**Two-legged walking robot kit for schools**

**Who it is for**
- Pupils from 11 years, who build it in class, program it and make it walk on a desk.
- We are a small maker of teaching kits and sell through school suppliers. Schools keep a kit for years, so it must be repairable.

**What it must do**
- Walk and turn on two legs, at least 40 mm forward for each full stride. It carries no payload.
- Notice an obstacle ahead.
- Take steering from a phone over Bluetooth, and programs through a mini-B USB cable with the body closed.

**Limits**
- Stands ready to walk in a storage box 130 × 130 × 160 mm high inside.
- 350 g at most, with cells.
- 6 V supply from replaceable household cells to IEC 60086. One set lasts a 45-minute lesson.
- Cells are changed without tools. With the body open, cells in or out, the robot stays standing on a desk that slopes 5°.
- One switch cuts all power. A short circuit in the wiring must not overheat it.
- Any motor can be replaced at school with hand tools and small consumables, without new structural parts.
- Dry indoor use.

**Volume and cost**
- 300 kits a year.
- Material and bought parts under €35 a kit.

**How we make things**
- We are a sheet-cutting workshop with a small electronics bench.
- There is no money for moulds.
- Two people prepare all the kits, so no piece may need finishing by hand.

## Design

**What walking asks of a small box**

The robot must carry its whole weight on one foot while the other swings. The hard case is one sole on the desk with the body upright, its weight hanging to one side of the ankle. The other cases are a lid open on a sloping desk, all motors starting at once, and a short made by a pupil.

**Four axes, not six**

Each leg gets a hip that turns along the leg and an ankle that rolls about a fore-and-aft axis. The robot pushes off one foot's outer edge, tips its weight over the other sole, swings the free foot by turning both hips, and levels out.

Knees would look more natural. Each would add a servo box about 40 mm high, which takes a 138 mm robot to 178 mm in a 160 mm box, and two more servos count against €35. One motor with cranks would be cheaper but could not steer.

The hips are 48 mm apart. Turned 30° each way, they give a stride of 2 × 48 × sin 30° = 48 mm. At 40 mm spacing the stride would be 40 mm, with nothing spare. At 60 mm, a 350 g robot would ask 0.35 × 9.81 × 0.030 = 0.10 N m of one ankle, above the 0.09 N m I allow.

The mass centre is an estimated 60 mm above the ankle. A 19.5° lean brings it to 24 cos 19.5° − 60 sin 19.5° = 2.6 mm inside the ankle axis. The 40 × 60 mm sole reaches 10 mm inward and 30 mm outward, so it supports that.

**A cheap servo at half its stall torque**

An SG90 micro servo stalls at 0.18 N m on 4.8 V; I take half, 0.09 N m, as its rating. The estimated 270 g robot asks 0.27 × 9.81 × 0.024 = 0.064 N m of an ankle, and I design for 0.07. At the 350 g limit it is 0.082 N m. Metal-gear servos would give more margin but cost more, so the price aim decides against them.

With the leg leaning 19.5° and the hip turned 30°, gravity asks 0.07 × sin 19.5° × sin 30° = 0.012 N m of the hip, before friction. The same servo serves all four axes.

**Sheet that needs no mould and no finishing**

At 300 kits a year without moulds, the choice is printed parts or cut sheet. Printing occupies a machine for hours per robot. Birch plywood is laser-cut in one pass, takes glue and small screws, and is used as cut. All 48 wooden pieces are flat: 46 from 3 mm sheet, and two sensor pads from 4 mm to clear the crystal on the sensor board.

The process asks for through-cuts only, so thickness is built in layers and corners are made with fingers. Fingers are 6 mm wide on the body and 3 mm on the legs, in notches 0.2 mm wider for glue.

**An ankle held on both sides**

The servo lies in a leg box 18.4 × 30 × 39.7 mm, with its output low and forward. Its 12 mm case has 12.4 mm between the walls. A shelf bears on its upper end, and the upper ear sits between the shelf and a short stop with 0.2 mm on each side. The box's lower corners sweep √(9.2² + 9.7²) = 13.4 mm about the ankle and clear the sole, 15 mm below it.

The foot is a sole with two brackets. Hung from the servo alone, it would load the plain output bush sideways, so a 4 mm brass bush behind the leg gives a second bearing in a 4.4 mm hole.

The output has 21 teeth, so a horn fits only every 17°. A horn fixed to the bracket first could leave the sole crooked. Instead the horn goes on as the teeth fall, and a slotted 18 mm disc is glued to the bracket round it while the sole is held square. The arm lies dry in the slot. With the servo stalled, it presses at the disc's rim with about 0.18 / 0.009 = 20 N.

**A hip that comes apart from above**

The hip servo stands upside down on a 3 mm pad glued to the floor, and only its gear cover and output reach below. A two-armed horn is screwed to the leg's top plate, with a second layer under it so that the screws have 6 mm of wood. The gap from body to leg is 6.5 mm.

Each horn screw is 8.2 mm from the axis. With the leg turned a quarter, a 7 mm notch in floor and pad lets a driver reach one screw at a time, so leg and foot come off together.

**A lid that must not tip the robot**

Four AA cells supply 6 V. Walking draws about 0.7 A, so a lesson takes 0.7 × 0.75 = 0.53 Ah. AAA cells would be lighter, but hold less than half the charge and have more resistance. The holder's bays are 14.6 mm across, for the largest cell the standard allows.

The cells lie flat above the hip servos, under a lid hinged at the rear. A loose lid would get lost in class. The open lid passes its balance at an estimated 63° and then falls back by itself, so two brackets on the rear wall stop it at 80°. Its side walls then reach 75 × cos 80° = 13 mm forward of the hinge, 2 mm behind the battery holder. The holder sits 5 mm forward of the middle as a counterweight.

**Power that survives four servos starting**

Four stalled servos draw 4 × 0.7 = 2.8 A. With 0.8 to 1.1 Ω in cells and contacts, I estimate that the supply dips to 4.3 V on new cells and 3.2 V on half-used ones, too low for a 5 V controller. A step-up converter that works from 2 V therefore supplies 7.2 V to the controller's own regulator; it sits on the carrier board and is not drawn.

A resettable fuse on the holder's plus tag holds 1.5 A and trips at 3 A, ahead of every wire. A rocker switch follows it in the plus lead.

The controller is an Arduino Nano, with its mini-B socket behind a window in the lid. It plugs into a 66 × 32 mm FR4 carrier board, as does an HC-06 Bluetooth module. An HC-SR04 ultrasonic sensor looks out through the front; an infrared one would depend on the obstacle's colour.

Sensor and radio draw 0.015 + 0.040 = 0.055 A at 5 V. A short there may never reach the 3 A that trips the main fuse, so a second resettable fuse, on the carrier board under the Nano, holds 0.12 A and trips at 0.3 A. A computer's USB port gives 0.5 A; on cells, the step-up converter must be one that can give 0.4 A.

**Leads across moving joints**

Each ankle lead turns under its servo, climbs behind it, leaves by a slot in the leg's inner wall and enters the body through the middle of the floor, with slack for the hip. All leads from body to lid are tied to the rear wall and cross over close to the hinge axis. The lid's rear edge is cut back there to 4.5 mm above the seam, so that it cannot nip them.

**Building and repairing it**

The workshop solders the carrier and battery leads. The pupil centres the servos, screws in the hips, and glues up each leg box empty. The hip's centre screw goes up through that box before the ankle servo slides in. Feet, body and lid follow.

To change an ankle servo, take out the battery holder, cut the cable tie, unplug the lead, and remove the horn, pivot screw and bush. The foot then slides forward 3 mm, clears the 2.7 mm of spline inside the bracket, and drops off. The leg's bottom plate is only tacked with hot-melt and is prised off. A hip servo lifts out once the holder, leg, horn and ear screws are off and its lead is free.

**Check against the brief**

- Stride: met by geometry, 48 mm; turning and grip on real desks are to be tested.
- Storage box: met, 108 × 99 × 138 mm over feet, sensor and lid stops.
- Mass: estimated 270 g against 350 g; to be weighed.
- 45 minutes on one set: to be tested.
- Supply and cell change: met, 6 V, and the lid opens by hand.
- Standing open on a 5° slope: estimated to tip at 8.7° without cells; to be tested.
- Obstacle sensing and Bluetooth: provided, to be tested. USB with the lid shut: met, through a 9 × 13 mm window that takes the plug.
- One switch: met on cells alone; missed while a USB cable is plugged in, because the computer still feeds controller, sensor and radio. The servos are dead then, and cutting the rest takes another controller: may it stay live on USB? Short circuit: the main fuse covers every 6 V wire, where a short draws an estimated 4.5 to 7 A against its 3 A trip; how warm the thin servo leads get first is to be tested. A short at 5 V, which USB can also feed, may not trip that fuse, so the line to sensor and radio has its own small fuse. That fuse is to be tested on USB and on cells, as is the sensor on the voltage it leaves.
- Motor replacement: the layout allows it with a new cable tie, and hot-melt and threadlocker at the ankles; to be tested. The disc's slot is fixed, so a new ankle servo can leave the sole up to half a tooth, 8.6°, off at its middle, which the program must trim out.
- No finishing by hand: met for the plywood; for the two bought hip horns it rests on the supplier. A plain horn's 1 mm holes do not pass a 2 mm screw, so the horns are specified with their four screw holes drilled to 2.1 mm. The supplier's word and price are still to be asked.
- Cost: not costed. Plywood, plastic-gear servos and the absence of moulds serve it, but every part has to be priced against €35 before release.
- Years of school use, built by pupils from 11: not shown; a trial class has to build it, and the joints have to be run until they wear.
- Dry indoor use: met, since bare plywood and open circuit boards need only stay dry.

Weak spots remain. Protection from a lasting stall is missed: one stalled servo draws 0.7 A, which the main fuse never sees as a fault. It can get hot enough to burn a pupil, so each servo's supply needs a resettable fuse that passes walking and starts but opens on a lasting stall. Its rating has to be found by test, also on half-used cells, which drive less current through a stall, and the ankles must still carry the robot on the voltage it leaves them. The hips have no second bearing, so the servos' plain bushes take all the sideways tilt, about 0.07 N m on one foot; an endurance run must show whether a second bearing has to be added. With both legs turned far the feet can meet, and only the program prevents it. Pupils write that program, so the kit needs a servo routine that refuses those angles, or stops on the hips that come off for repair, since the horn screws are reached with the leg turned a quarter; the model has no such stops yet. Glue on an ankle horn would spoil the change of an ankle servo, so the horn needs wax or a release film while the disc sets, still to be tried.

The model that follows does not yet have the servos' fuses. They hold up its release, as do the costing, the guard against meeting feet, the supplier's word on the horns and the answer on USB power: no kit should reach a class until all fuses are fitted and tested and the horns come drilled.

design.py (build123d, millimetres) builds the pieces and their assembly, and ends with product, the parts list, where each made piece names the folder of its shop programs. Its other words: bodies: what moves as one, the first standing still; joins: how the copies of a body hold; joints: a tree, each at 0 in the pose drawn; stops: copies that meet at the end of a range; cables: drawn only; order: each copy with the way it comes from, and how far; show: about six seconds of the product at work; yearly: how many are made in a year; spec: the ratings, loads, sizes and flows of such a product; drives: what moves each axis; balances: it walks, flies, swims or balances. Part 1 of 2:

FILE: design.py
"""Plywood biped: a four-servo walking robot with a hinged lid. It faces -y; its left is +x."""

import math

from build123d import *


def row(count, pitch, middle=0.0):
    """Evenly spaced places about a middle."""
    return [middle + (k - (count - 1) / 2) * pitch for k in range(count)]


def both(distance):
    return [-distance, distance]


# Sheet and joints
T = 3  # birch plywood
PLAY = 0.2  # notches and mortises are this much wider than their fingers, for the glue
RUN = 0.4  # gap between faces that turn on each other
PILOT = 1.5  # for 2 mm screws

# Body; heights from the floor's underside
BODY = 78
ROOM = BODY - 2 * T
TUB_H, LID_H = 44, 39.5
FINGER = 6
EDGE_FINGERS = row(4, 2 * FINGER)
TUB_FRONT_FINGERS, TUB_REAR_FINGERS = row(2, 2 * FINGER, 26.5), [22]
HIP_X = 24
LEAD_HOLE = (14, 6)  # in the middle of the floor
PAD, PAD_GAP = (20, 46), 1  # under each hip servo, and clear of the side wall
HORN_NOTCH = 7  # passes a horn screw's head, even with the horn half a tooth off
SWITCH_AT, SWITCH_BODY = (23.5, 13.5), (19, 12.7)  # in the right wall
DECK, DECK_Z = (24, 36), 25.5  # battery deck and its top face
DECK_FINGERS = both(12)
BEARER_X = DECK[0] / 2 - T / 2
BEARER_H = DECK_Z - 3 * T  # between the floor and the nut plate
BEARER_WINDOW = (22, 8)

# Lid; heights from the seam
LID_FRONT_FINGERS, LID_REAR_FINGERS = row(2, 2 * FINGER, 15.5), [19.5]
MOUTH = 0.8  # the front stands this far above the seam
EYE_PITCH, EYE_Z, EYE_HOLE = 26, 15.5, 16.2
EAR_R, HINGE_D = 9, 12
HINGE_TAB = (0.5, 5)  # its lower and upper edge
LID_OPEN = 80  # past the lid's balance at 63; falling on to 90, it would tip a robot without cells
STOP_X, STOP_REACH, STOP_H, STOP_NOSE = 30, 16, 14, 4  # two brackets, halved over the tub's rear wall
LEAD_RELIEF = (20, 4.5)  # in the rear wall's edge, so that the hinge cannot nip the leads
USB_WINDOW = (9, 13)  # takes a mini-B plug
LID_SCREWS = [(-27.5, 8.5), (23, 19.5)]
M2_CLEAR, M2_FLATS = 2.2, 4
SENSOR_PAD, SENSOR_PAD_T, SENSOR_PILOT = (13, 27), 4, 1.2  # beside each eye, from thicker sheet to clear the crystal

# SG90 micro servo; z along the shaft from the case's top, +x along the case
SERVO_L, SERVO_W, SERVO_H, SERVO_END = 23, 12, 22.7, 6.5
SERVO_MID = SERVO_L / 2 - SERVO_END
SERVO_WINDOW = (12.5, 23.2)  # the SG90's panel cut-out
LUG_SPAN, LUG_T, LUG_DROP = 32, 2.5, 4
LUG_HOLES = row(2, 28, SERVO_MID)  # the SG90's hole spacing
DOME_D, DOME_H, BUMP_D, BUMP_X = 11.8, 3.7, 5.6, 6
SPLINE_D, SPLINE_ROOT, SPLINE_TEETH, SPLINE_H = 4.8, 4.3, 21, 3
CENTRE_SCREW, CENTRE_HOLE = 5, 5.2  # lengths
JOURNAL_D, GEAR_D, GEAR_H = 4.8, 9.6, 2.5  # last gear inside the dome
CAP_H, LEAD_EXIT = 4, (1.5, 3.8, 1.4)  # bottom cap, and the lead's notch at its seam
LEAD_DROP = SERVO_H - CAP_H + LEAD_EXIT[2] / 2

# Leg; from the ankle axis
LEG_W, LEG_D, LEG_TOP = 18.4, 30, 30
LEG_BOTTOM = -SERVO_END - PLAY - T  # the bottom plate lies close under the servo
LEG_H = LEG_TOP - LEG_BOTTOM
LEG_ROOM_W, LEG_ROOM_D = LEG_W - 2 * T, LEG_D - 2 * T
LEG_FRONT_FINGERS, LEG_REAR_FINGERS = row(4, 2 * T, 13.5), row(5, 2 * T, 10)
LEG_TOP_FINGERS, LEG_END_FINGERS = row(3, 2 * T), row(2, 2 * T)
SHELF_FINGERS, BOTTOM_FINGERS = row(2, 2 * T, 2), row(2, 2 * T, 3.5)
SHELF_Z = 18
SHELF_GAP = 3  # behind the shelf
SHELF_WAY = 8.4  # through the shelf, for the lead, its plug and the driver of the hip's centre screw
LOOP_WAY, LOOP_FRONT, LOOP_TOP = 5, 4.5, -4  # notch in bottom and rear wall, where the lead turns under its servo
LEAD_SLOT, LEAD_SLOT_AT, LEAD_SLOT_R = (13, 6), (0.5, 22.5), 2.5
DRIVER_HOLE = 4.6  # passes a 2 mm screw's head and its driver
INSERT_HOLE, INSERT_FLANGE = 3, (4, 0.5)  # for the pivot screw; its flange lies outside, away from the lead
BUSH_D, BUSH_L, PIVOT_SCREW = 4, 7, 10  # clamped to the insert; the rear bracket turns and floats on it

# Foot; from the ankle axis, +x outward
SOLE_W, SOLE_L, SOLE_CORNER = 40, 60, 5
ANKLE_IN, ANKLE_UP = 10, 15  # from the sole's inner edge and top face
BRACKET_W, BRACKET_H, BRACKET_TOP, BRACKET_SHOULDER = 30, 25, 15, 10
FRONT_BRACKET_Y = -17.5
REAR_BRACKET_Y = 20  # leaves the foot 3 of travel, of which 2.7 take it off the spline
BRACKET_TENONS = row(5, 2 * T, BRACKET_W / 2 - ANKLE_IN)
ANKLE_DISC_D = 18
FOOT_SLIDE = REAR_BRACKET_Y - T / 2 - LEG_D / 2 - INSERT_FLANGE[1]

# Servo horns; z from the hub's inner face
HUB_D, HORN_H, ARM_T = 7, 3.8, 1.5
ARM_L, ARM_ROOT, ARM_TIP = 14.2, 5.8, 4
ARM_HOLES = row(6, 2, 9.2)
HORN_SOCKET, HORN_WEB, HORN_RECESS = 2, 0.8, 4.4
HORN_Z = DOME_H + SPLINE_H - HORN_SOCKET
HIP_SCREW_Y = ARM_HOLES[2]
HORN_SCREW, HORN_SCREW_WASHER = 8, (4.4, 0.4)
HIP_SERVO_Z = 2 * T - LUG_DROP  # the case's top, with the lugs on the pad
HIP_GAP = HORN_Z + HORN_H - HIP_SERVO_Z

# HC-SR04 ultrasonic sensor
SENSOR_BOARD, CAN_D, CAN_H, CAN_MOUTH, CRYSTAL_H = (45, 20), 16, 12, 13, 3.5
SENSOR_HOLES = both(20.5), both(8.3)
MESH_Z, MESH_T = 11, 0.3
SENSOR_PIN_Y = -8

# Carrier board, on the lid's left wall; x toward the robot's front, y up
PCB_T, PITCH, XH_PITCH, PIN = 1.6, 2.54, 2.5, 0.64
CARRIER, CARRIER_R, CARRIER_Z = (66, 32), 2, 19.5
SPACER_D, SPACER_H = 4.5, 3
CARRIER_HOLES = [(-y, z - CARRIER_Z) for y, z in LID_SCREWS]
PIN_HOLE, PIN_TAIL, CONTACT = 1, 3, 0.6  # a socket's contact springs grip the pin
NANO_AT, NANO_BOARD, NANO_ROWS, NANO_PINS = (-10.2, 3.5), (43.2, 17.8), 6 * PITCH, 15
SOCKET_H, HEADER_H, HEADER_PIN, PLUG_H = 8.5, 2.5, 6, 14
BOARD_FUSE, BOARD_FUSE_AT = (3.2, 1.6, 0.8), (4, 3.5)  # under the controller, between its sockets
PLUG_ROW = -11
SERVO_HEADERS = row(4, 4.5, -22)
POWER_X, SENSOR_X, RADIO_AT = 6.5, 17.5, (20, 7)
XH_H, XH_FLOOR, XH_POST_H, XH_PLUG_H = 7, 2, 6.5, 7.8
USB_BODY = (9.2, 7.7, 4)
CARRIER_FACE_X = ROOM / 2 - SPACER_H - PCB_T
USB_X = CARRIER_FACE_X - SOCKET_H - HEADER_H - PCB_T - USB_BODY[2] / 2

# KCD1 rocker switch
SWITCH_DEPTH, TERMINAL, TERMINAL_PITCH = 11, (0.8, 4.8, 6.1), 7
RECEPTACLE, RECEPTACLE_L, RECEPTACLE_GAP = (3.4, 7, 9), 15, 0.5  # pushed onto each 4.8 mm blade

# Holder for four AA cells
HOLDER, HOLDER_WALL = (63, 58, 15), 1.5
AA_D, AA_L, AA_BAY = 14.3, 50.3, 14.6  # the bay takes the largest IEC R6 cell
AA_X, AA_Z = row(4, 15), HOLDER_WALL + AA_D / 2
AA_SPRING = 4.2  # as the cell holds it
HOLDER_SCREWS = AA_X[1:3]
HOLDER_Y = -5  # forward of the middle, against the weight of the open lid
HOLDER_TAG, HOLDER_TAG_Z = (3, 1.6, 4), 6
FUSE, FUSE_TAB = (17, 6, 2.4), (4, 4, 0.3)  # a strap fuse in its sleeve, on the plus tag

# Cable tie on the tub's rear wall
TIE_MOUNT, TIE_BASE, TIE_BRIDGE, TIE_Z = (12.7, 12.7, 3.2), 1, 5, 34
TIE_W, TIE_T = 2.5, 1

# Leads
WIRE, POWER_WIRE, BEND = 1, 1.4, 3.8  # over the insulation of 28 and 22 AWG; bend radius in diameters
LOOP_BEND, LOOP_BOTTOM = 3.2, -12  # an ankle lead's turn under its servo, 2.5 clear of the sole
SERVO_WIRES = ["#4a2412 plastic", "#b42414 plastic", "#d8600e plastic"]  # ground, supply, signal
SENSOR_WIRES = ["red plastic", "yellow plastic", "green plastic", "black plastic"]  # 5 V, trigger, echo, ground
FLAT = (WIRE, 0, 0)
RISER_X, POWER_RISER_X = 1.5 * WIRE, 3 * WIRE + POWER_WIRE / 2  # in the tie, the servo leads lie two by two between the battery's
RISER_Y = ROOM / 2 - TIE_MOUNT[2] - WIRE
LOOP_Z, SPARE_Z = 23, 15  # slack for the lid, and for the hips
PLUG_Z = CARRIER_Z + PLUG_ROW
SERVO_PLUG_X = CARRIER_FACE_X - HEADER_H - PLUG_H
XH_PLUG_X = CARRIER_FACE_X - XH_FLOOR - XH_PLUG_H
JUMPER_Y = SENSOR_PAD_T - ROOM / 2 + PCB_T + HEADER_H + PLUG_H
TAG_Y, TAG_Z = HOLDER_Y + HOLDER[1] / 2 + HOLDER_TAG[1] / 2, DECK_Z + HOLDER_TAG_Z
FUSE_END = (AA_X[0] + FUSE_TAB[0] / 2 + FUSE[0], TAG_Y + FUSE[2] / 2, TAG_Z)
TERMINAL_X, TERMINAL_Y = SWITCH_DEPTH + RECEPTACLE_GAP + RECEPTACLE_L - BODY / 2, row(2, TERMINAL_PITCH, SWITCH_AT[0])

LEAN, RIGHT_TOE_OUT, LEFT_TOE_OUT, LEFT_TIP = 19.5, 7, -1, 59
HORN_DOWN = {"right": 31, "left": 48}  # as each spline's teeth fall; the disc is glued on afterwards, with the sole held square
SERVO_SWING, STRIDE, PUSH = 90, 30, 55  # the servo's travel each way, the gait's yaw, and the roll of the foot that pushes off

UP = (Align.CENTER, Align.CENTER, Align.MIN)
DOWN = (Align.CENTER, Align.CENTER, Align.MAX)
FROM_EDGE = (Align.CENTER, Align.MIN)


def grid(xs, ys):
    return Locations([(x, y) for x in xs for y in ys])


def fingers(xs, ys, width, height):
    with grid(xs, ys):
        Rectangle(width, height)


def notches(xs, ys, width, height):
    with grid(xs, ys):
        Rectangle(width, height, mode=Mode.SUBTRACT)


def holes(xs, ys, diameter):
    with grid(xs, ys):
        Circle(diameter / 2, mode=Mode.SUBTRACT)


# ---------------------------------------------------------------- Body


def square_panel():
    with BuildSketch() as panel:
        Rectangle(ROOM, ROOM)
        fingers(EDGE_FINGERS, both(BODY / 2 - T / 2), FINGER, T)
        fingers(both(BODY / 2 - T / 2), EDGE_FINGERS, T, FINGER)
    return panel.sketch


def hip_window():
    """About the hip's axis, +x outward.

    With the leg turned a quarter either way, a driver reaches one horn screw through the notch; so the leg comes off.
    """
    with BuildSketch() as window:
        fingers([0], [-SERVO_MID], *SERVO_WINDOW)
        with Locations((-HIP_SCREW_Y / 2, 0)):
            SlotCenterToCenter(HIP_SCREW_Y, HORN_NOTCH)
    return window.sketch


def make_tub_floor():
    with BuildPart() as floor:
        extrude(square_panel(), T)
        left = Pos(HIP_X, 0) * hip_window()
        with BuildSketch():
            add(left)
            mirror(about=Plane.YZ)
            fingers(both(BEARER_X), DECK_FINGERS, T + PLAY, FINGER + PLAY)
            SlotOverall(*LEAD_HOLE)
        extrude(amount=T, mode=Mode.SUBTRACT)
        with grid(both(HIP_X), [-x for x in LUG_HOLES]):
            Hole(PILOT / 2)
    return floor.part


def make_servo_pad():
    with BuildPart() as pad:
        with BuildSketch():
            with Locations((ROOM / 2 - PAD_GAP - HIP_X - PAD[0] / 2, -SERVO_MID)):
                RectangleRounded(*PAD, 2)
            holes([0], [-x for x in LUG_HOLES], PILOT)
        extrude(amount=T)
        extrude(hip_window(), T, mode=Mode.SUBTRACT)
    return pad.part


def make_tub_front():
    with BuildPart() as front:
        with BuildSketch():
            Rectangle(BODY, TUB_H, align=FROM_EDGE)
            notches(EDGE_FINGERS, [T / 2], FINGER + PLAY, T)
            notches(both(BODY / 2 - T / 2), TUB_FRONT_FINGERS, T, FINGER + PLAY)
        extrude(amount=T)
    return front.part


def make_tub_rear():
    with BuildPart() as rear:
        with BuildSketch():
            Rectangle(BODY, TUB_H, align=FROM_EDGE)
            notches(EDGE_FINGERS, [T / 2], FINGER + PLAY, T)
            notches(both(BODY / 2 - T / 2), TUB_REAR_FINGERS, T, FINGER + PLAY)
            notches(both(BODY / 2), [TUB_H], 2 * (T + RUN), 2 * EAR_R + PLAY)  # room for the hinge ears
            notches(both(STOP_X), [TUB_H], T + PLAY, STOP_H)  # for the lid stops
        extrude(amount=T)
    return rear.part


def make_lid_stop():
    """From the hinge's axis, +x backward. The open lid's rear wall lies on its top edge."""
    rise, inside = STOP_REACH * math.tan(math.radians(90 - LID_OPEN)), -2 * T - PLAY
    with BuildPart() as stop:
        with BuildSketch() as outline:
            Polygon((inside, 0), (inside, -STOP_H), (T, -STOP_H), (STOP_REACH, rise - STOP_NOSE), (STOP_REACH, rise), (0, 0), align=None)
            fillet(outline.vertices().group_by(Axis.X)[-1], 1)
            notches([-(T + PLAY) / 2], [-STOP_H], T + PLAY, STOP_H)
        extrude(amount=T)
    return stop.part


def tub_side():
    with BuildSketch() as side:
        Rectangle(ROOM, TUB_H, align=FROM_EDGE)
        notches(EDGE_FINGERS, [T / 2], FINGER + PLAY, T)
        fingers([T / 2 - BODY / 2], TUB_FRONT_FINGERS, T, FINGER)
        fingers([BODY / 2 - T / 2], TUB_REAR_FINGERS, T, FINGER)
        fingers([BODY / 2 - T / 2], [TUB_H - EAR_R / 2], T, EAR_R)
        with Locations((BODY / 2, TUB_H)):
            Circle(EAR_R)
            Circle((HINGE_D + RUN) / 2, mode=Mode.SUBTRACT)
    return side.sketch


def make_tub_left():
    with BuildPart() as side:
        extrude(tub_side(), T)
    return side.part


def make_tub_right():
    with BuildPart() as side:
        extrude(tub_side(), T)
        with BuildSketch(), Locations(SWITCH_AT):
            Rectangle(SWITCH_BODY[0] + PLAY, SWITCH_BODY[1] + PLAY)  # KCD1 rocker's cut-out
        extrude(amount=T, mode=Mode.SUBTRACT)
    return side.part


def make_deck_bearer():
    with BuildPart() as bearer:
        with BuildSketch():
            Rectangle(DECK[1], BEARER_H, align=FROM_EDGE)
            fingers(DECK_FINGERS, [-T / 2], FINGER, T)
            fingers(DECK_FINGERS, [BEARER_H + T], FINGER, 2 * T)
            with Locations((0, BEARER_H / 2)):
                SlotOverall(*BEARER_WINDOW, mode=Mode.SUBTRACT)
        extrude(amount=T)
    return bearer.part


def deck_outline():
    with BuildSketch() as outline:
        Rectangle(*DECK)
        notches(both(BEARER_X), DECK_FINGERS, T, FINGER + PLAY)
    return outline.sketch


def make_nut_plate():
    with BuildPart() as plate:
        extrude(deck_outline(), T)
        with BuildSketch(), grid(HOLDER_SCREWS, [HOLDER_Y]):
            RegularPolygon(M2_FLATS / 2, 6, major_radius=False)  # the nuts are pushed in with glue, so the holder comes off from above
        extrude(amount=T, mode=Mode.SUBTRACT)
    return plate.part


def make_battery_deck():
    with BuildPart() as deck:
        extrude(deck_outline(), T)
        with grid(HOLDER_SCREWS, [HOLDER_Y]):
            Hole(M2_CLEAR / 2)
    return deck.part


def make_lid_top():
    with BuildPart() as top:
        extrude(square_panel(), T)
    return top.part


def make_lid_front():
    with BuildPart() as front:
        with BuildSketch():
            with Locations((0, MOUTH)):
                Rectangle(BODY, LID_H - MOUTH, align=FROM_EDGE)
            notches(EDGE_FINGERS, [LID_H - T / 2], FINGER + PLAY, T)
            notches(both(BODY / 2 - T / 2), LID_FRONT_FINGERS, T, FINGER + PLAY)
            holes(both(EYE_PITCH / 2), [EYE_Z], EYE_HOLE)  # for the HC-SR04's cans
        extrude(amount=T)
    return front.part


def make_sensor_pad():
    with BuildPart() as pad:
        with BuildSketch():
            with Locations((EYE_PITCH / 2 + SENSOR_PAD[0] / 2, 0)):
                RectangleRounded(*SENSOR_PAD, 1)
            holes([EYE_PITCH / 2], [0], EYE_HOLE)
            holes(SENSOR_HOLES[0][1:], SENSOR_HOLES[1], SENSOR_PILOT)
        extrude(amount=SENSOR_PAD_T)
    return pad.part


def make_lid_rear():
    low, high = HINGE_TAB
    shoulder = EAR_R + RUN
    with BuildPart() as rear:
        with BuildSketch():
            with Locations((0, shoulder)):
                Rectangle(BODY, LID_H - shoulder, align=FROM_EDGE)
            with Locations((0, low)):
                Rectangle(ROOM - 2 * RUN, shoulder - low, align=FROM_EDGE)  # between the ears
                Rectangle(BODY, high - low, align=FROM_EDGE)  # the two hinge tabs
            notches(EDGE_FINGERS, [LID_H - T / 2], FINGER + PLAY, T)
            notches(both(BODY / 2 - T / 2), LID_REAR_FINGERS, T, FINGER + PLAY)
            with Locations((USB_X, CARRIER_Z + NANO_AT[1])):
                RectangleRounded(*USB_WINDOW, 1.5, mode=Mode.SUBTRACT)
            RectangleRounded(LEAD_RELIEF[0], 2 * LEAD_RELIEF[1], 2, mode=Mode.SUBTRACT)
        extrude(amount=T)
    return rear.part


def lid_side():
    with BuildSketch() as side:
        Rectangle(ROOM, LID_H, align=FROM_EDGE)
        notches(EDGE_FINGERS, [LID_H - T / 2], FINGER + PLAY, T)
        fingers([T / 2 - BODY / 2], LID_FRONT_FINGERS, T, FINGER)
        fingers([BODY / 2 - T / 2], LID_REAR_FINGERS, T, FINGER)
        holes([BODY / 2], [0], 2 * (EAR_R + RUN))
    return side.sketch


def make_lid_left():
    with BuildPart() as side:
        extrude(lid_side(), T)
        with Locations(LID_SCREWS):
            Hole(M2_CLEAR / 2)
    return side.part


def make_lid_right():
    with BuildPart() as side:
        extrude(lid_side(), T)
    return side.part


def make_hinge_disc():
    with BuildPart() as disc:
        with BuildSketch():
            Circle(HINGE_D / 2)
            with Locations((-T / 2, HINGE_TAB[0])):
                Rectangle(T + PLAY, HINGE_D, align=FROM_EDGE, mode=Mode.SUBTRACT)
        extrude(amount=T)
    return disc.part


# ---------------------------------------------------------------- Leg


def leg_side():
    with BuildSketch() as side:
        with Locations((0, LEG_BOTTOM)):
            Rectangle(LEG_D, LEG_H, align=FROM_EDGE)
        notches(LEG_TOP_FINGERS, [LEG_TOP - T / 2], T + PLAY, T)
        notches(BOTTOM_FINGERS, [LEG_BOTTOM + T / 2], T + PLAY, T)
        notches([T / 2 - LEG_D / 2], LEG_FRONT_FINGERS, T, T + PLAY)
        notches([LEG_D / 2 - T / 2], LEG_REAR_FINGERS, T, T + PLAY)
        notches(SHELF_FINGERS, [SHELF_Z], T + PLAY, T + PLAY)
    return side.sketch


def make_leg_outer():
    with BuildPart() as wall:
        extrude(leg_side(), T)
    return wall.part


def make_leg_inner():
    with BuildPart() as wall:
        extrude(leg_side(), T)
        with BuildSketch():
            with Locations(LEAD_SLOT_AT):
                RectangleRounded(*LEAD_SLOT, LEAD_SLOT_R)
            fingers(SHELF_FINGERS, [SHELF_Z + T], T + PLAY, T)  # the mortises open into the slot
        extrude(amount=T, mode=Mode.SUBTRACT)
    return wall.part


def make_leg_front():
    low = LEG_FRONT_FINGERS[0] - T / 2
    with BuildPart() as wall:
        with BuildSketch():
            with Locations((0, low)):
                Rectangle(LEG_ROOM_W, LEG_TOP - low, align=FROM_EDGE)
            fingers(both(LEG_W / 2 - T / 2), LEG_FRONT_FINGERS, T, T)
            notches(LEG_END_FINGERS, [LEG_TOP - T / 2], T + PLAY, T)
            notches(LEG_END_FINGERS, [SHELF_Z], T + PLAY, T + PLAY)
            holes([0], [0], DOME_D + PLAY)  # round the SG90's gear cover
            holes([0], [BUMP_X], BUMP_D + PLAY)
        extrude(amount=T)
    return wall.part


def make_leg_rear():
    with BuildPart() as wall:
        with BuildSketch():
            with Locations((0, LEG_BOTTOM)):
                Rectangle(LEG_ROOM_W, LEG_H, align=FROM_EDGE)
            fingers(both(LEG_W / 2 - T / 2), LEG_REAR_FINGERS, T, T)
            notches(LEG_END_FINGERS, [LEG_TOP - T / 2], T + PLAY, T)
            with Locations((0, LEG_BOTTOM)):
                RectangleRounded(LOOP_WAY, 2 * (LOOP_TOP - LEG_BOTTOM), 1, mode=Mode.SUBTRACT)
            holes([0], [0], INSERT_HOLE)
        extrude(amount=T)
    return wall.part


def horn_holes():
    holes([0], [0], DRIVER_HOLE)
    holes([0], both(HIP_SCREW_Y), PILOT)


def make_leg_top():
    with BuildPart() as top:
        with BuildSketch():
            Rectangle(LEG_ROOM_W, LEG_ROOM_D)
            fingers(both(LEG_W / 2 - T / 2), LEG_TOP_FINGERS, T, T)
            fingers(LEG_END_FINGERS, both(LEG_D / 2 - T / 2), T, T)
            horn_holes()
        extrude(amount=T)
    return top.part


def make_horn_block():
    with BuildPart() as block:
        with BuildSketch():
            Rectangle(LEG_ROOM_W - PLAY, LEG_ROOM_D - PLAY)  # under the leg's top, for the horn screws to bite in
            horn_holes()
        extrude(amount=T)
    return block.part


def make_leg_bottom():
    front = LUG_DROP + T - LEG_ROOM_D / 2  # the servo's lower lug passes in front
    with BuildPart() as bottom:
        with BuildSketch():
            with Locations((0, front)):
                Rectangle(LEG_ROOM_W, LEG_ROOM_D / 2 - front, align=FROM_EDGE)
            fingers(both(LEG_W / 2 - T / 2), BOTTOM_FINGERS, T, T)
            with Locations((0, LOOP_FRONT)):
                RectangleRounded(LOOP_WAY, LEG_ROOM_D, 1, align=FROM_EDGE, mode=Mode.SUBTRACT)
        extrude(amount=T)
    return bottom.part


def make_leg_shelf():
    front = LUG_DROP + LUG_T + PLAY - LEG_ROOM_D / 2  # the servo's upper lug slides up in front of it
    with BuildPart() as shelf:
        with BuildSketch():
            with Locations((0, front)):
                Rectangle(LEG_ROOM_W, LEG_ROOM_D / 2 - SHELF_GAP - front, align=FROM_EDGE)
            fingers(both(LEG_W / 2 - T / 2), SHELF_FINGERS, T, T)
            with Locations((0, -DRIVER_HOLE / 2)):
                RectangleRounded(SHELF_WAY, LEG_ROOM_D, 1.5, align=FROM_EDGE, mode=Mode.SUBTRACT)
        extrude(amount=T)
    return shelf.part


def make_lug_stop():
    with BuildPart() as stop:
        with BuildSketch():
            Rectangle(LEG_ROOM_W - PLAY, LUG_DROP - PLAY, align=FROM_EDGE)
            fingers(LEG_END_FINGERS, [-T / 2], T, T)
        extrude(amount=T)
    return stop.part


# ---------------------------------------------------------------- Foot


def make_sole():
    with BuildPart() as sole:
        with BuildSketch() as plan:
            with Locations((SOLE_W / 2 - ANKLE_IN, 0)):
                Rectangle(SOLE_W, SOLE_L)
            chamfer(plan.vertices(), SOLE_CORNER)
            notches(BRACKET_TENONS, [FRONT_BRACKET_Y, REAR_BRACKET_Y], T + PLAY, T + PLAY)
        extrude(amount=T)
    return sole.part


def bracket(bore):
    inner, outer, low, high = -ANKLE_IN, BRACKET_W - ANKLE_IN, -ANKLE_UP, BRACKET_H - ANKLE_UP
    with BuildSketch() as outline:
        Polygon((inner, low), (outer, low), (outer, low + BRACKET_SHOULDER), (inner + BRACKET_TOP, high), (inner, high), align=None)
        fingers(BRACKET_TENONS, [low - T / 2], T, T)
        Circle(bore / 2, mode=Mode.SUBTRACT)
    return outline.sketch


def make_front_bracket():
    with BuildPart() as plate:
        extrude(bracket(HUB_D + PLAY), T)  # takes the SG90 horn's hub
    return plate.part


def make_rear_bracket():
    with BuildPart() as plate:
        extrude(bracket(BUSH_D + RUN), T)
    return plate.part


def horn_outline(angles, gap=0.0):
    root, tip = ARM_ROOT / 2 + gap, ARM_TIP / 2 + gap
    with BuildSketch() as outline:
        Circle(HUB_D / 2 + gap)
        for angle in angles:
            with Locations(Rot(0, 0, angle)):
                Polygon((0, -root), (ARM_L, -tip), (ARM_L, tip), (0, root), align=None)
                with Locations((ARM_L, 0)):
                    Circle(tip)
    return outline.sketch


def make_ankle_disc():
    with BuildPart() as disc:
        Cylinder(ANKLE_DISC_D / 2, T, align=UP)
        extrude(horn_outline([0], PLAY / 2), T, mode=Mode.SUBTRACT)  # the horn's arm drives the foot by this slot
    return disc.part


# ---------------------------------------------------------------- Carrier board


def carrier_pins():
    """Where the pins of each socket and header stand."""
    x, y = NANO_AT
    pins = {"controller": [(u, v) for v in row(2, NANO_ROWS, y) for u in row(NANO_PINS, PITCH, x)]}
    pins["servos"] = [(u, v) for u in SERVO_HEADERS for v in row(3, PITCH, PLUG_ROW)]
    pins["power"] = [(u, PLUG_ROW) for u in row(2, XH_PITCH, POWER_X)]
    pins["sensor"] = [(u, PLUG_ROW) for u in row(4, XH_PITCH, SENSOR_X)]
    pins["radio"] = [(RADIO_AT[0], v) for v in row(4, PITCH, RADIO_AT[1])]
    return pins


def make_carrier_board():
    with BuildPart() as board:
        with BuildSketch():
            RectangleRounded(*CARRIER, CARRIER_R)
            with Locations(CARRIER_HOLES):
                Circle(M2_CLEAR / 2, mode=Mode.SUBTRACT)
            with Locations([pin for pins in carrier_pins().values() for pin in pins]):
                Circle(PIN_HOLE / 2, mode=Mode.SUBTRACT)
        extrude(amount=PCB_T)
    return board.part


# ---------------------------------------------------------------- Bought: servos


def spline():
    teeth = [((SPLINE_ROOT if k % 2 else SPLINE_D) / 2, k * math.pi / SPLINE_TEETH) for k in range(2 * SPLINE_TEETH)]
    with BuildSketch() as star:
        Polygon(*[(r * math.cos(a), r * math.sin(a)) for r, a in teeth], align=None)
    return star.sketch


def make_servo_case():
    """Motor, gears, potentiometer and driver are inside; the case is drawn solid."""
    with BuildPart() as case:
        with Locations((SERVO_MID, 0, 0)):
            Box(SERVO_L, SERVO_W, SERVO_H, align=DOWN)
        fillet(case.edges().filter_by(Axis.Z), 0.8)
        with BuildSketch(Plane.XY.offset(-LUG_DROP)):
            with Locations((SERVO_MID, 0)):
                RectangleRounded(LUG_SPAN, SERVO_W, 0.8)
            holes(LUG_HOLES, [0], 2.1)
            notches(row(2, LUG_SPAN - 1.5, SERVO_MID), [0], 1.5, 1.1)
        extrude(amount=-LUG_T)
        Cylinder(DOME_D / 2, DOME_H, align=UP)
        with Locations((BUMP_X, 0)):
            Cylinder(BUMP_D / 2, DOME_H, align=UP)
        Cylinder(JOURNAL_D / 2 + 0.03, DOME_H, align=UP, mode=Mode.SUBTRACT)
        Cylinder(GEAR_D / 2 + 0.2, GEAR_H + 0.1, align=UP, mode=Mode.SUBTRACT)
        for z in (-LUG_DROP - LUG_T - 1, CAP_H - SERVO_H):  # seams of gear cover, middle shell and bottom cap
            with BuildSketch(Plane.XY.offset(z)), Locations((SERVO_MID, 0)):
                Rectangle(SERVO_L + 1, SERVO_W + 1)
                RectangleRounded(SERVO_L - 0.4, SERVO_W - 0.4, 0.6, mode=Mode.SUBTRACT)
            extrude(amount=0.2, mode=Mode.SUBTRACT)
        with BuildSketch(Plane.XY.offset(-SERVO_H)), grid(row(2, SERVO_L - 3.6, SERVO_MID), both(SERVO_W / 2 - 1.8)):
            Circle(1.2)  # the four case screws
            Circle(1, mode=Mode.SUBTRACT)
            Rectangle(1.2, 0.3)
        extrude(amount=0.5, mode=Mode.SUBTRACT)
        with Locations((LEAD_EXIT[0] / 2 - SERVO_END, 0, -LEAD_DROP)):
            Box(*LEAD_EXIT, mode=Mode.SUBTRACT)
    return case.part


def make_servo_output():
    with BuildPart() as output:
        with Locations((0, 0, 0.05)):
            Cylinder(GEAR_D / 2, GEAR_H, align=UP)
            Cylinder(JOURNAL_D / 2, DOME_H, align=UP)
        extrude(Pos(0, 0, DOME_H) * spline(), SPLINE_H)
        with Locations((0, 0, DOME_H + SPLINE_H)):
            Hole(1, CENTRE_HOLE)
    return output.part


def horn(angles, screws=()):
    with BuildPart() as part:
        Cylinder(HUB_D / 2, HORN_H, align=UP)
        chamfer(part.edges().sort_by(Axis.Z)[0], 0.3)
        extrude(Pos(0, 0, HORN_H - ARM_T) * horn_outline(angles), ARM_T)
        extrude(spline(), HORN_SOCKET, mode=Mode.SUBTRACT)
        with Locations((0, 0, HORN_H)):
            CounterBoreHole(M2_CLEAR / 2, HORN_RECESS / 2, HORN_H - HORN_SOCKET - HORN_WEB)
        for x in ARM_HOLES:
            with Locations([Rot(0, 0, angle) * Pos(x, 0) for angle in angles]):
                Hole(1.05 if x in screws else 0.5)  # the supplier drills the two holes that take screws
    return part.part


def make_ankle_horn():
    return horn([0])


def make_hip_horn():
    return horn([0, 180], [HIP_SCREW_Y])


# ---------------------------------------------------------------- Bought: screws


def screw(d, length, head, height, crown, point, tip):
    """A cross-recessed pan-head screw; the head bears on z = 0."""
    with BuildPart() as part:
        with BuildSketch(Plane.XZ):
            with BuildLine():
                Polyline((crown / 2, height), (0, height), (0, -length), (tip / 2, -length), (d / 2, point - length), (d / 2, 0), (head / 2, 0), (head / 2, 0.5 * height))
                RadiusArc((head / 2, 0.5 * height), (crown / 2, height), -height)
            make_face()
        revolve(axis=Axis.Z)
        with BuildSketch(Plane.XY.offset(height)):
            Rectangle(0.55 * head, 0.12 * head)
            Rectangle(0.12 * head, 0.55 * head)
        extrude(amount=-0.6 * height, mode=Mode.SUBTRACT)
    return part.part


def make_centre_screw():
    return screw(2, CENTRE_SCREW, 3.2, 1.2, 2.2, 0.25, 1.5)


def make_lug_screw():
    return screw(2, 8, 3.8, 1.66, 2.6, 1.6, 0.4)


def make_horn_screw():
    with BuildPart() as part:
        add(screw(2, HORN_SCREW, 3.4, 1.6, 2.2, 1.6, 0.4))
        Cylinder(HORN_SCREW_WASHER[0] / 2, HORN_SCREW_WASHER[1], align=UP)
    return part.part


def make_sensor_screw():
    return screw(1.6, 5, 3, 1.33, 2.1, 1.28, 0.3)


def make_pivot_screw():
    return screw(2, PIVOT_SCREW, 4, 1.6, 2.4, 0.24, 1.5)


def make_lid_screw():
    return screw(2, 12, 4, 1.6, 2.4, 0.24, 1.5)


def make_holder_screw():
    with BuildPart() as part:
        with BuildSketch(Plane.XZ):
            Polygon((0, 0), (0, -8), (0.8, -8), (1, -7.8), (1, -1.24), (2.24, 0), align=None)
        revolve(axis=Axis.Z)
        with BuildSketch():
            RegularPolygon(0.65, 6, major_radius=False)
        extrude(amount=-0.9, mode=Mode.SUBTRACT)
    return part.part


def make_lock_nut():
    with BuildPart() as nut:
        with BuildSketch():
            RegularPolygon(M2_FLATS / 2, 6, major_radius=False)
        extrude(amount=1.6)
        with Locations((0, 0, 1.6)):
            Cone(1.9, 1.6, 0.6, align=UP)
        Hole(1)
    return nut.part


def make_pivot_insert():
    """The flange bears on z = 0."""
    with BuildPart() as insert:
        Cylinder(INSERT_FLANGE[0] / 2, INSERT_FLANGE[1], align=UP)
        Cylinder(INSERT_HOLE / 2 + 0.04, T, align=DOWN)  # its knurl, 3.5 across, bites into the wood; drawn plain
        chamfer(insert.edges().sort_by(Axis.Z)[0], 0.3)
        Hole(1)
    return insert.part


def make_pivot_bush():
    with BuildPart() as bush:
        Cylinder(BUSH_D / 2, BUSH_L, align=UP)
        chamfer(bush.edges().filter_by(GeomType.CIRCLE), 0.2)
        Hole(M2_CLEAR / 2)
    return bush.part


def make_spacer():
    with BuildPart() as spacer:
        Cylinder(SPACER_D / 2, SPACER_H, align=UP)
        Hole(M2_CLEAR / 2)
    return spacer.part


# ---------------------------------------------------------------- Bought: electrics


def make_sensor_board():
    """The front face is z = 0."""
    with BuildPart() as board:
        with BuildSketch():
            Rectangle(*SENSOR_BOARD)
            holes(*SENSOR_HOLES, 1.8)
        extrude(amount=-PCB_T)
        with BuildSketch(), Locations((0, 7.5)):
            SlotOverall(10, 3.8)  # crystal
        extrude(amount=CRYSTAL_H)
        with BuildSketch(Plane.XY.offset(-PCB_T)):
            fingers(row(3, 15), [1], 4, 9)  # chips
        extrude(amount=-1.6)
        with Locations((0, SENSOR_PIN_Y, -PCB_T)):
            Box(4 * PITCH, PITCH, HEADER_H, align=DOWN)
            with GridLocations(PITCH, 0, 4, 1):
                Box(PIN, PIN, 2 * HEADER_H, mode=Mode.SUBTRACT)
    return board.part


def make_sensor_can():
    with BuildPart() as can:
        Cylinder(CAN_D / 2, CAN_H, align=UP)
        fillet(can.edges().sort_by(Axis.Z)[-1], 0.7)
        with Locations((0, 0, CAN_H)):
            Hole(CAN_MOUTH / 2, CAN_H - 3)
        with Locations((0, 0, 3)):
            Cone(1.5, 3.5, 4, align=UP)  # the transducer's horn
    return can.part


def make_sensor_mesh():
    with BuildPart() as mesh:
        with BuildSketch():
            Circle(CAN_MOUTH / 2)
            with Locations([(x, y) for x in row(13, 0.9) for y in row(13, 0.9) if math.hypot(x, y) < CAN_MOUTH / 2 - 0.7]):
                Rectangle(0.45, 0.45, mode=Mode.SUBTRACT)
        extrude(amount=MESH_T)
    return mesh.part


def make_controller():
    """Arduino Nano; its pin strips stand on z = 0, the USB socket is at -x."""
    with BuildPart() as nano:
        with grid([0], both(NANO_ROWS / 2)):
            Box(NANO_PINS * PITCH, PITCH, HEADER_H, align=UP)
            with GridLocations(PITCH, 0, NANO_PINS, 1):
                Box(PIN, PIN, HEADER_PIN, align=DOWN)
        with Locations((0, 0, HEADER_H)):
            Box(*NANO_BOARD, PCB_T, align=UP)
        top = HEADER_H + PCB_T
        with Locations((-19, 0, top)):
            Box(*USB_BODY, align=UP)
        with Locations((-21, 0, top + USB_BODY[2] / 2)):
            Box(6, 6.9, 3.1, mode=Mode.SUBTRACT)
        with Locations((-5, 0, top)):
            Box(7, 7, 1.2, rotation=(0, 0, 45), align=UP)  # ATmega328P
        with Locations((5, 0, top)):
            Box(3.5, 6, 2, align=UP)  # reset button
    return nano.part


def socket_strip(count):
    with BuildPart() as strip:
        Box(count * PITCH, PITCH, SOCKET_H, align=UP)
        with grid(row(count, PITCH), [0]):
            Box(PIN, 0.4, PIN_TAIL, align=DOWN)
            with Locations((0, 0, SOCKET_H)):
                Box(CONTACT, CONTACT, HEADER_PIN + 0.5, align=DOWN, mode=Mode.SUBTRACT)
    return strip.part


def make_controller_socket():
    return socket_strip(NANO_PINS)


def make_radio_socket():
    return socket_strip(4)


def make_radio():
    """HC-06 module, standing on its four pins."""
    with BuildPart() as radio:
        Box(4 * PITCH, PITCH, HEADER_H, align=UP)
        with grid(row(4, PITCH), [0]):
            Box(PIN, PIN, HEADER_PIN, align=DOWN)
        with Locations((0, PITCH / 2 + 0.6, 1)):
            Box(15.5, 1.2, 36, align=UP)
        with Locations((0, PITCH / 2 + 1.6, 9.5)):
            Box(13, 0.8, 27, align=UP)
        with Locations((0, PITCH / 2 + 2.5, 13), (0, PITCH / 2 + 2.5, 21.5)):
            Box(7, 1, 6.5, align=UP)
    return radio.part


def make_servo_header():
    with BuildPart() as header:
        with BuildSketch():
            Rectangle(3 * PITCH, PITCH)
            notches(row(3, PITCH), [0], PIN, PIN)
        extrude(amount=HEADER_H)
    return header.part


def square_pin(height):
    with BuildPart() as pin:
        with Locations((0, 0, -PIN_TAIL)):
            Box(PIN, PIN, PIN_TAIL + height, align=UP)
        chamfer(pin.edges().filter_by(Plane.XY), 0.15)
    return pin.part


def make_header_pin():
    return square_pin(HEADER_H + HEADER_PIN)


def make_sensor_pin():
    return square_pin(HEADER_H + HEADER_PIN)


def make_power_post():
    return square_pin(XH_POST_H)


def make_sensor_post():
    return square_pin(XH_POST_H)


def pin_plug(count):
    with BuildPart() as plug:
        Box(count * PITCH, PITCH, PLUG_H, align=UP)
        chamfer(plug.edges().filter_by(Axis.Z).group_by(Axis.Y)[-1], 0.5)
        with grid(row(count, PITCH), [0]):
            Box(CONTACT, CONTACT, HEADER_PIN + 0.5, align=UP, mode=Mode.SUBTRACT)
            with Locations((0, -PITCH / 2, 7)):
                Box(1.4, 0.6, 3, align=UP, mode=Mode.SUBTRACT)  # latch windows
    return plug.part


def make_servo_plug():
    return pin_plug(3)


def make_jumper_plug():
    return pin_plug(4)


def xh_body(count):
    """Plan of a JST XH plug, with its two key ribs."""
    with BuildSketch() as plan:
        Rectangle(count * XH_PITCH + 0.8, 4.1)
        fingers(both(count * XH_PITCH / 2 - 0.9), [2.5], 0.8, 1)
    return plan.sketch


def xh_socket(count):
    with BuildPart() as socket:
        Box(count * XH_PITCH + 2.4, 5.75, XH_H, align=UP)
        extrude(Pos(0, 0, XH_FLOOR) * xh_body(count), XH_H, mode=Mode.SUBTRACT)
        with grid(row(count, XH_PITCH), [0]):
            Box(PIN, PIN, XH_FLOOR, align=UP, mode=Mode.SUBTRACT)
    return socket.part


def xh_plug(count):
    with BuildPart() as plug:
        extrude(xh_body(count), XH_PLUG_H)
        with Locations((0, 0, XH_PLUG_H)):
            Box(count * XH_PITCH + 2.3, 4.1, 0.8, align=DOWN)
        with grid(row(count, XH_PITCH), [0]):
            Box(CONTACT, CONTACT, XH_H - XH_FLOOR, align=UP, mode=Mode.SUBTRACT)
    return plug.part


def make_power_socket():
    return xh_socket(2)


def make_power_plug():
    return xh_plug(2)


def make_sensor_socket():
    return xh_socket(4)


def make_sensor_plug():
    return xh_plug(4)


def make_switch():
    with BuildPart() as switch:
        Box(21, 15, 2, align=UP)
        Box(*SWITCH_BODY, SWITCH_DEPTH, align=DOWN)
        with BuildSketch(Plane.XZ):
            Polygon((-7.8, 2), (7.8, 2), (8.3, 5.1), (-8.3, 3.1), align=None)  # rocker
        extrude(amount=5, both=True)
        with BuildSketch(Plane.XZ):
            Polygon((9.5, -7), (10, -T), (9.5, -T), align=None)  # clips behind the wall
            mirror(about=Plane.YZ)
        extrude(amount=2, both=True)
        with Locations([(x, 0, -SWITCH_DEPTH) for x in row(2, TERMINAL_PITCH)]):
            Box(*TERMINAL, align=DOWN)
    return switch.part


def make_blade_receptacle():
    with BuildPart() as receptacle:
        Box(*RECEPTACLE, align=UP)
        fillet(receptacle.edges().filter_by(Axis.Z), 1)
        Cylinder(RECEPTACLE[0] / 2 - 0.1, RECEPTACLE_L, align=UP)  # sleeve over the crimp
        Box(TERMINAL[0] - 0.04, TERMINAL[1], TERMINAL[2], align=UP, mode=Mode.SUBTRACT)
    return receptacle.part


def make_fuse():
    """Its bare tab lies on z = 0; the red lead leaves the sleeve at +x."""
    with BuildPart() as fuse:
        with Locations((FUSE_TAB[0] / 2 + FUSE[0] / 2, 0)):
            Box(*FUSE, align=UP)
        fillet(fuse.edges().filter_by(Axis.X), 0.8)
        Box(*FUSE_TAB, align=UP)
    return fuse.part


def make_board_fuse():
    """Guards the 5 V line to sensor and radio."""
    with BuildPart() as fuse:
        Box(*BOARD_FUSE, align=UP)
    return fuse.part


def make_battery_holder():
    inside = HOLDER[1] - 2 * HOLDER_WALL
    with BuildPart() as holder:
        Box(*HOLDER, align=UP)
        fillet(holder.edges().filter_by(Axis.Z), 1.5)
        with Locations((0, 0, AA_Z + 3)):
            Box(HOLDER[0], inside, HOLDER[2], align=UP, mode=Mode.SUBTRACT)
        with Locations([(x, 0, HOLDER_WALL + AA_BAY / 2) for x in AA_X]):
            Cylinder(AA_BAY / 2, inside, rotation=(90, 0, 0), mode=Mode.SUBTRACT)
        for k, x in enumerate(AA_X):
            way = (-1) ** k
            with Locations(Plane((x, -way * inside / 2, AA_Z), z_dir=(0, way, 0))):
                Cone(4, 2.5, AA_SPRING, align=UP)  # minus spring: a coil 8 long when free, drawn solid
            with Locations(Plane((x, way * inside / 2, AA_Z), z_dir=(0, -way, 0))):
                Cylinder(2.5, inside - AA_SPRING - AA_L, align=UP)  # plus stud
        with Locations([(x, HOLDER[1] / 2, HOLDER_TAG_Z) for x in (AA_X[0], AA_X[-1])]):
            Box(*HOLDER_TAG)  # solder tags
        with Locations([(x, 0, HOLDER_WALL) for x in HOLDER_SCREWS]):
            Cylinder(2.4, 2, align=UP, mode=Mode.SUBTRACT)
            CounterSinkHole(M2_CLEAR / 2, 2.24, counter_sink_angle=90)
    return holder.part


def make_cell():
    with BuildPart() as cell:
        Cylinder(AA_D / 2, AA_L - 1.2, align=UP)
        chamfer(cell.edges().filter_by(GeomType.CIRCLE), 0.4)
        Cylinder(2.55, AA_L, align=UP)
    return cell.part


def make_tie_mount():
    with BuildPart() as mount:
        with BuildSketch():
            RectangleRounded(*TIE_MOUNT[:2], 1)
        extrude(amount=TIE_BASE)
        Box(TIE_BRIDGE, TIE_BRIDGE, TIE_MOUNT[2], align=UP)
        with Locations((0, 0, TIE_BASE)):
            Box(TIE_BRIDGE, TIE_W + 0.3, TIE_T, align=UP, mode=Mode.SUBTRACT)
    return mount.part


def make_cable_tie():
    """As drawn tight round the leads and the mount's bridge, with its tail cut off."""
    low, high = TIE_BASE + TIE_T, TIE_MOUNT[2] + 2 * WIRE
    width = 2 * POWER_RISER_X + POWER_WIRE + 0.2
    with BuildPart() as tie:
        with BuildSketch(Plane.XZ), Locations((0, (low + high) / 2)):
            RectangleRounded(width + 2 * TIE_T, high - low + 2 * TIE_T, 2 * TIE_T)
            RectangleRounded(width, high - low, TIE_T, mode=Mode.SUBTRACT)
        extrude(amount=TIE_W / 2, both=True)
        with Locations((0, 0, high)):
            Box(4.5, 4.5, 3.5, align=UP)  # ratchet head
    return tie.part


# ---------------------------------------------------------------- Frames of the links


def frame(origin, x, z):
    return Plane(origin, x, z).location


def facing(y):
    """A panel that faces the front, with its middle plane at y."""
    return frame((0, y + T / 2, 0), (1, 0, 0), (0, -1, 0))


def sideways(x):
    """A panel that runs fore and aft, with its middle plane at x."""
    return frame((x - T / 2, 0, 0), (0, 1, 0), (1, 0, 0))


SIDES = {"right": -1, "left": 1}  # the first copy of each pair is the right one
WALL = BODY / 2 - T / 2
HIP_DROP = HIP_GAP + LEG_TOP

FOOT = {"right": Pos(-HIP_X, 0, ANKLE_UP + T) * Rot(0, 0, -RIGHT_TOE_OUT)}
LEG = {"right": FOOT["right"] * Rot(0, -LEAN, 0)}
TUB = LEG["right"] * Rot(0, 0, RIGHT_TOE_OUT) * Pos(HIP_X, 0, HIP_DROP)
LEG["left"] = TUB * Pos(HIP_X, 0, -HIP_DROP) * Rot(0, 0, LEFT_TOE_OUT)
FOOT["left"] = LEG["left"] * Rot(0, LEFT_TIP, 0)
LID = TUB * Pos(0, 0, TUB_H)
LINKS = {"tub": TUB, "lid": LID, "right leg": LEG["right"], "left leg": LEG["left"]}

OUTWARD = {"right": Rot(0, 0, 180), "left": Rot(0, 0, 0)}
TURNED_OVER = {s: Rot(0, 90 - 90 * k, 0) * Pos(0, 0, -T / 2) for s, k in SIDES.items()}  # a flat piece serves the right side face down
HIP_SERVO = {s: TUB * frame((k * HIP_X, 0, HIP_SERVO_Z), (0, -1, 0), (0, 0, -1)) for s, k in SIDES.items()}
HIP_OUTPUT = {s: LEG[s] * frame((0, 0, HIP_DROP + HIP_SERVO_Z), (0, -1, 0), (0, 0, -1)) for s in SIDES}
ANKLE_SERVO = {s: LEG[s] * frame((0, -LEG_ROOM_D / 2, 0), (0, 0, 1), (0, -1, 0)) for s in SIDES}
ANKLE_OUTPUT = {s: FOOT[s] * frame((0, -LEG_ROOM_D / 2, 0), (k, 0, 0), (0, -1, 0)) * Rot(0, 0, -k * HORN_DOWN[s]) for s, k in SIDES.items()}
PIVOT = {s: LEG[s] * frame((0, LEG_D / 2, 0), (1, 0, 0), (0, 1, 0)) for s in SIDES}
OUTPUTS = [*HIP_OUTPUT.values(), *ANKLE_OUTPUT.values()]

BOARD = LID * frame((ROOM / 2 - SPACER_H, 0, CARRIER_Z), (0, -1, 0), (-1, 0, 0))
BOARD_TOP = BOARD * Pos(0, 0, PCB_T)
HEADERS = [BOARD_TOP * Pos(x, PLUG_ROW) * Rot(0, 0, 90) for x in SERVO_HEADERS]
POWER_SOCKET = BOARD_TOP * Pos(POWER_X, PLUG_ROW)
SENSOR_SOCKET = BOARD_TOP * Pos(SENSOR_X, PLUG_ROW)
RADIO_SOCKET = BOARD_TOP * Pos(*RADIO_AT) * Rot(0, 0, 90)
SENSOR = LID * frame((0, SENSOR_PAD_T - ROOM / 2, EYE_Z), (1, 0, 0), (0, -1, 0))
SENSOR_HEADER = SENSOR * Pos(0, SENSOR_PIN_Y, -PCB_T) * Rot(180, 0, 0)
SWITCH = TUB * frame((-BODY / 2, *SWITCH_AT), (0, 1, 0), (-1, 0, 0))
TIE = TUB * frame((0, ROOM / 2, TIE_Z), (1, 0, 0), (0, -1, 0))
BATTERY = TUB * Pos(0, HOLDER_Y, DECK_Z)
CELLS = [BATTERY * Pos(x, 0, AA_Z) * Rot(-90 * (-1) ** k, 0, 0) * Pos(0, 0, AA_SPRING + HOLDER_WALL - HOLDER[1] / 2) for k, x in enumerate(AA_X)]

if __name__ == "__main__":
    sole, front_bracket, rear_bracket, ankle_disc = make_sole(), make_front_bracket(), make_rear_bracket(), make_ankle_disc()
    leg_inner, leg_outer, leg_front, leg_rear = make_leg_inner(), make_leg_outer(), make_leg_front(), make_leg_rear()

    leg_top, leg_bottom, leg_shelf, lug_stop = make_leg_top(), make_leg_bottom(), make_leg_shelf(), make_lug_stop()
    servo_pad, deck_bearer, hinge_disc = make_servo_pad(), make_deck_bearer(), make_hinge_disc()
    horn_block, sensor_pad, sensor_screw = make_horn_block(), make_sensor_pad(), make_sensor_screw()
    pivot_insert, pivot_bush, lid_stop, blade_receptacle = make_pivot_insert(), make_pivot_bush(), make_lid_stop(), make_blade_receptacle()
    servo_case, servo_output, hip_horn, ankle_horn = make_servo_case(), make_servo_output(), make_hip_horn(), make_ankle_horn()
    centre_screw, lug_screw, horn_screw, pivot_screw = make_centre_screw(), make_lug_screw(), make_horn_screw(), make_pivot_screw()
    lid_screw, holder_screw, lock_nut, spacer = make_lid_screw(), make_holder_screw(), make_lock_nut(), make_spacer()
    sensor_can, sensor_mesh, cell = make_sensor_can(), make_sensor_mesh(), make_cell()
    controller_socket, servo_header, servo_plug = make_controller_socket(), make_servo_header(), make_servo_plug()
    header_pin, sensor_pin, power_post, sensor_post = make_header_pin(), make_sensor_pin(), make_power_post(), make_sensor_post()
    assembly = Compound(children=[
        *[FOOT[s] * Pos(0, 0, -ANKLE_UP - T / 2) * TURNED_OVER[s] * sole for s in SIDES],  # Sole
        *[FOOT[s] * Pos(0, FRONT_BRACKET_Y) * OUTWARD[s] * facing(0) * front_bracket for s in SIDES],  # Front bracket
        *[FOOT[s] * Pos(0, REAR_BRACKET_Y) * OUTWARD[s] * facing(0) * rear_bracket for s in SIDES],  # Rear bracket
        *[ANKLE_OUTPUT[s] * Pos(0, 0, HORN_Z + HORN_H - ARM_T) * ankle_disc for s in SIDES],  # Ankle disc
        *[PIVOT[s] * pivot_insert for s in SIDES],  # Pivot insert
        *[PIVOT[s] * Pos(0, 0, INSERT_FLANGE[1]) * pivot_bush for s in SIDES],  # Pivot bush
        *[PIVOT[s] * Pos(0, 0, INSERT_FLANGE[1] + BUSH_L) * pivot_screw for s in SIDES],  # Pivot screw
        *[LEG[s] * sideways(-k * (LEG_W - T) / 2) * leg_inner for s, k in SIDES.items()],  # Leg inner
        *[LEG[s] * sideways(k * (LEG_W - T) / 2) * leg_outer for s, k in SIDES.items()],  # Leg outer
        *[LEG[s] * facing((T - LEG_D) / 2) * leg_front for s in SIDES],  # Leg front
        *[LEG[s] * facing((LEG_D - T) / 2) * leg_rear for s in SIDES],  # Leg rear
        *[LEG[s] * Pos(0, 0, LEG_TOP - T) * leg_top for s in SIDES],  # Leg top
        *[LEG[s] * Pos(0, 0, LEG_TOP - 2 * T) * horn_block for s in SIDES],  # Horn block
        *[LEG[s] * Pos(0, 0, LEG_BOTTOM) * leg_bottom for s in SIDES],  # Leg bottom
        *[LEG[s] * Pos(0, 0, SHELF_Z - T / 2) * leg_shelf for s in SIDES],  # Leg shelf
        *[LEG[s] * Pos(0, -LEG_ROOM_D / 2, SHELF_Z - T / 2) * lug_stop for s in SIDES],  # Lug stop
        *[place * servo_case for place in (*HIP_SERVO.values(), *ANKLE_SERVO.values())],  # Servo case
        *[place * servo_output for place in OUTPUTS],  # Servo output
        *[HIP_OUTPUT[s] * Pos(0, 0, HORN_Z) * hip_horn for s in SIDES],  # Hip horn
        *[ANKLE_OUTPUT[s] * Pos(0, 0, HORN_Z) * ankle_horn for s in SIDES],  # Ankle horn
        *[place * Pos(0, 0, HORN_Z + HORN_SOCKET + HORN_WEB) * centre_screw for place in OUTPUTS],  # Centre screw
        *[LEG[s] * Pos(0, y, LEG_TOP + ARM_T) * horn_screw for s in SIDES for y in both(HIP_SCREW_Y)],  # Horn screw
        *[HIP_SERVO[s] * Pos(x, 0, -LUG_DROP - LUG_T) * Rot(180, 0, 0) * lug_screw for s in SIDES for x in LUG_HOLES],  # Lug screw
        TUB * make_tub_floor(),  # Tub floor-1
        TUB * facing(-WALL) * make_tub_front(),  # Tub front-1
        TUB * facing(WALL) * make_tub_rear(),  # Tub rear-1
        TUB * sideways(WALL) * make_tub_left(),  # Tub left-1
        TUB * sideways(-WALL) * make_tub_right(),  # Tub right-1
        *[TUB * Pos(0, BODY / 2, TUB_H) * sideways(x) * lid_stop for x in both(STOP_X)],  # Lid stop
        *[TUB * Pos(k * HIP_X, 0, 1.5 * T) * TURNED_OVER[s] * servo_pad for s, k in SIDES.items()],  # Servo pad
        *[TUB * Pos(0, 0, T) * sideways(x) * deck_bearer for x in both(BEARER_X)],  # Deck bearer
        TUB * Pos(0, 0, DECK_Z - 2 * T) * make_nut_plate(),  # Nut plate-1
        TUB * Pos(0, 0, DECK_Z - T) * make_battery_deck(),  # Battery deck-1
        BATTERY * make_battery_holder(),  # Battery holder-1
        *[BATTERY * Pos(x, 0, HOLDER_WALL) * holder_screw for x in HOLDER_SCREWS],  # Holder screw
        *[BATTERY * Pos(x, 0, -T) * Rot(180, 0, 0) * lock_nut for x in HOLDER_SCREWS],  # Lock nut
        *[place * cell for place in CELLS],  # Cell
        TUB * frame((AA_X[0], TAG_Y, TAG_Z), (1, 0, 0), (0, 1, 0)) * make_fuse(),  # Fuse-1
        SWITCH * make_switch(),  # Switch-1
        *[SWITCH * Pos(x, 0, -SWITCH_DEPTH - RECEPTACLE_GAP) * Rot(180, 0, 0) * blade_receptacle for x in row(2, TERMINAL_PITCH)],  # Blade receptacle
        TIE * make_tie_mount(),  # Tie mount-1
        TIE * make_cable_tie(),  # Cable tie-1
        LID * Pos(0, 0, LID_H - T) * make_lid_top(),  # Lid top-1
        LID * facing(-WALL) * make_lid_front(),  # Lid front-1
        LID * facing(WALL) * make_lid_rear(),  # Lid rear-1
        LID * sideways(WALL) * make_lid_left(),  # Lid left-1
        LID * sideways(-WALL) * make_lid_right(),  # Lid right-1
        *[LID * Pos(0, BODY / 2) * sideways(x) * hinge_disc for x in both(WALL)],  # Hinge disc
        *[SENSOR * OUTWARD[s] * sensor_pad for s in SIDES],  # Sensor pad
        *[SENSOR * Pos(x, y, -PCB_T) * Rot(180, 0, 0) * sensor_screw for x in SENSOR_HOLES[0] for y in SENSOR_HOLES[1]],  # Sensor screw
        SENSOR * make_sensor_board(),  # Sensor board-1
        *[SENSOR * Pos(x, 0) * sensor_can for x in both(EYE_PITCH / 2)],  # Sensor can
        *[SENSOR * Pos(x, 0, MESH_Z) * sensor_mesh for x in both(EYE_PITCH / 2)],  # Sensor mesh
        *[SENSOR_HEADER * Pos(x, 0) * sensor_pin for x in row(4, PITCH)],  # Sensor pin
        SENSOR_HEADER * Pos(0, 0, HEADER_H) * make_jumper_plug(),  # Jumper plug-1
        BOARD * make_carrier_board(),  # Carrier board-1
        BOARD_TOP * Pos(*BOARD_FUSE_AT) * make_board_fuse(),  # Board fuse-1
        *[BOARD * Pos(x, y, -SPACER_H) * spacer for x, y in CARRIER_HOLES],  # Spacer
        *[BOARD * Pos(x, y, -SPACER_H - T) * Rot(180, 0, 0) * lid_screw for x, y in CARRIER_HOLES],  # Lid screw
        *[BOARD_TOP * Pos(x, y) * lock_nut for x, y in CARRIER_HOLES],  # Lock nut
        *[BOARD_TOP * Pos(NANO_AT[0], y) * controller_socket for y in row(2, NANO_ROWS, NANO_AT[1])],  # Controller socket
        BOARD_TOP * Pos(*NANO_AT, SOCKET_H) * make_controller(),  # Controller-1
        RADIO_SOCKET * make_radio_socket(),  # Radio socket-1
        RADIO_SOCKET * Pos(0, 0, SOCKET_H) * make_radio(),  # Radio-1
        *[place * servo_header for place in HEADERS],  # Servo header
        *[place * Pos(x, 0) * header_pin for place in HEADERS for x in row(3, PITCH)],  # Header pin
        *[place * Pos(0, 0, HEADER_H) * servo_plug for place in HEADERS],  # Servo plug
        POWER_SOCKET * make_power_socket(),  # Power socket-1
        *[POWER_SOCKET * Pos(x, 0) * power_post for x in row(2, XH_PITCH)],  # Power post
        POWER_SOCKET * Pos(0, 0, XH_FLOOR) * make_power_plug(),  # Power plug-1
        SENSOR_SOCKET * make_sensor_socket(),  # Sensor socket-1
        *[SENSOR_SOCKET * Pos(x, 0) * sensor_post for x in row(4, XH_PITCH)],  # Sensor post
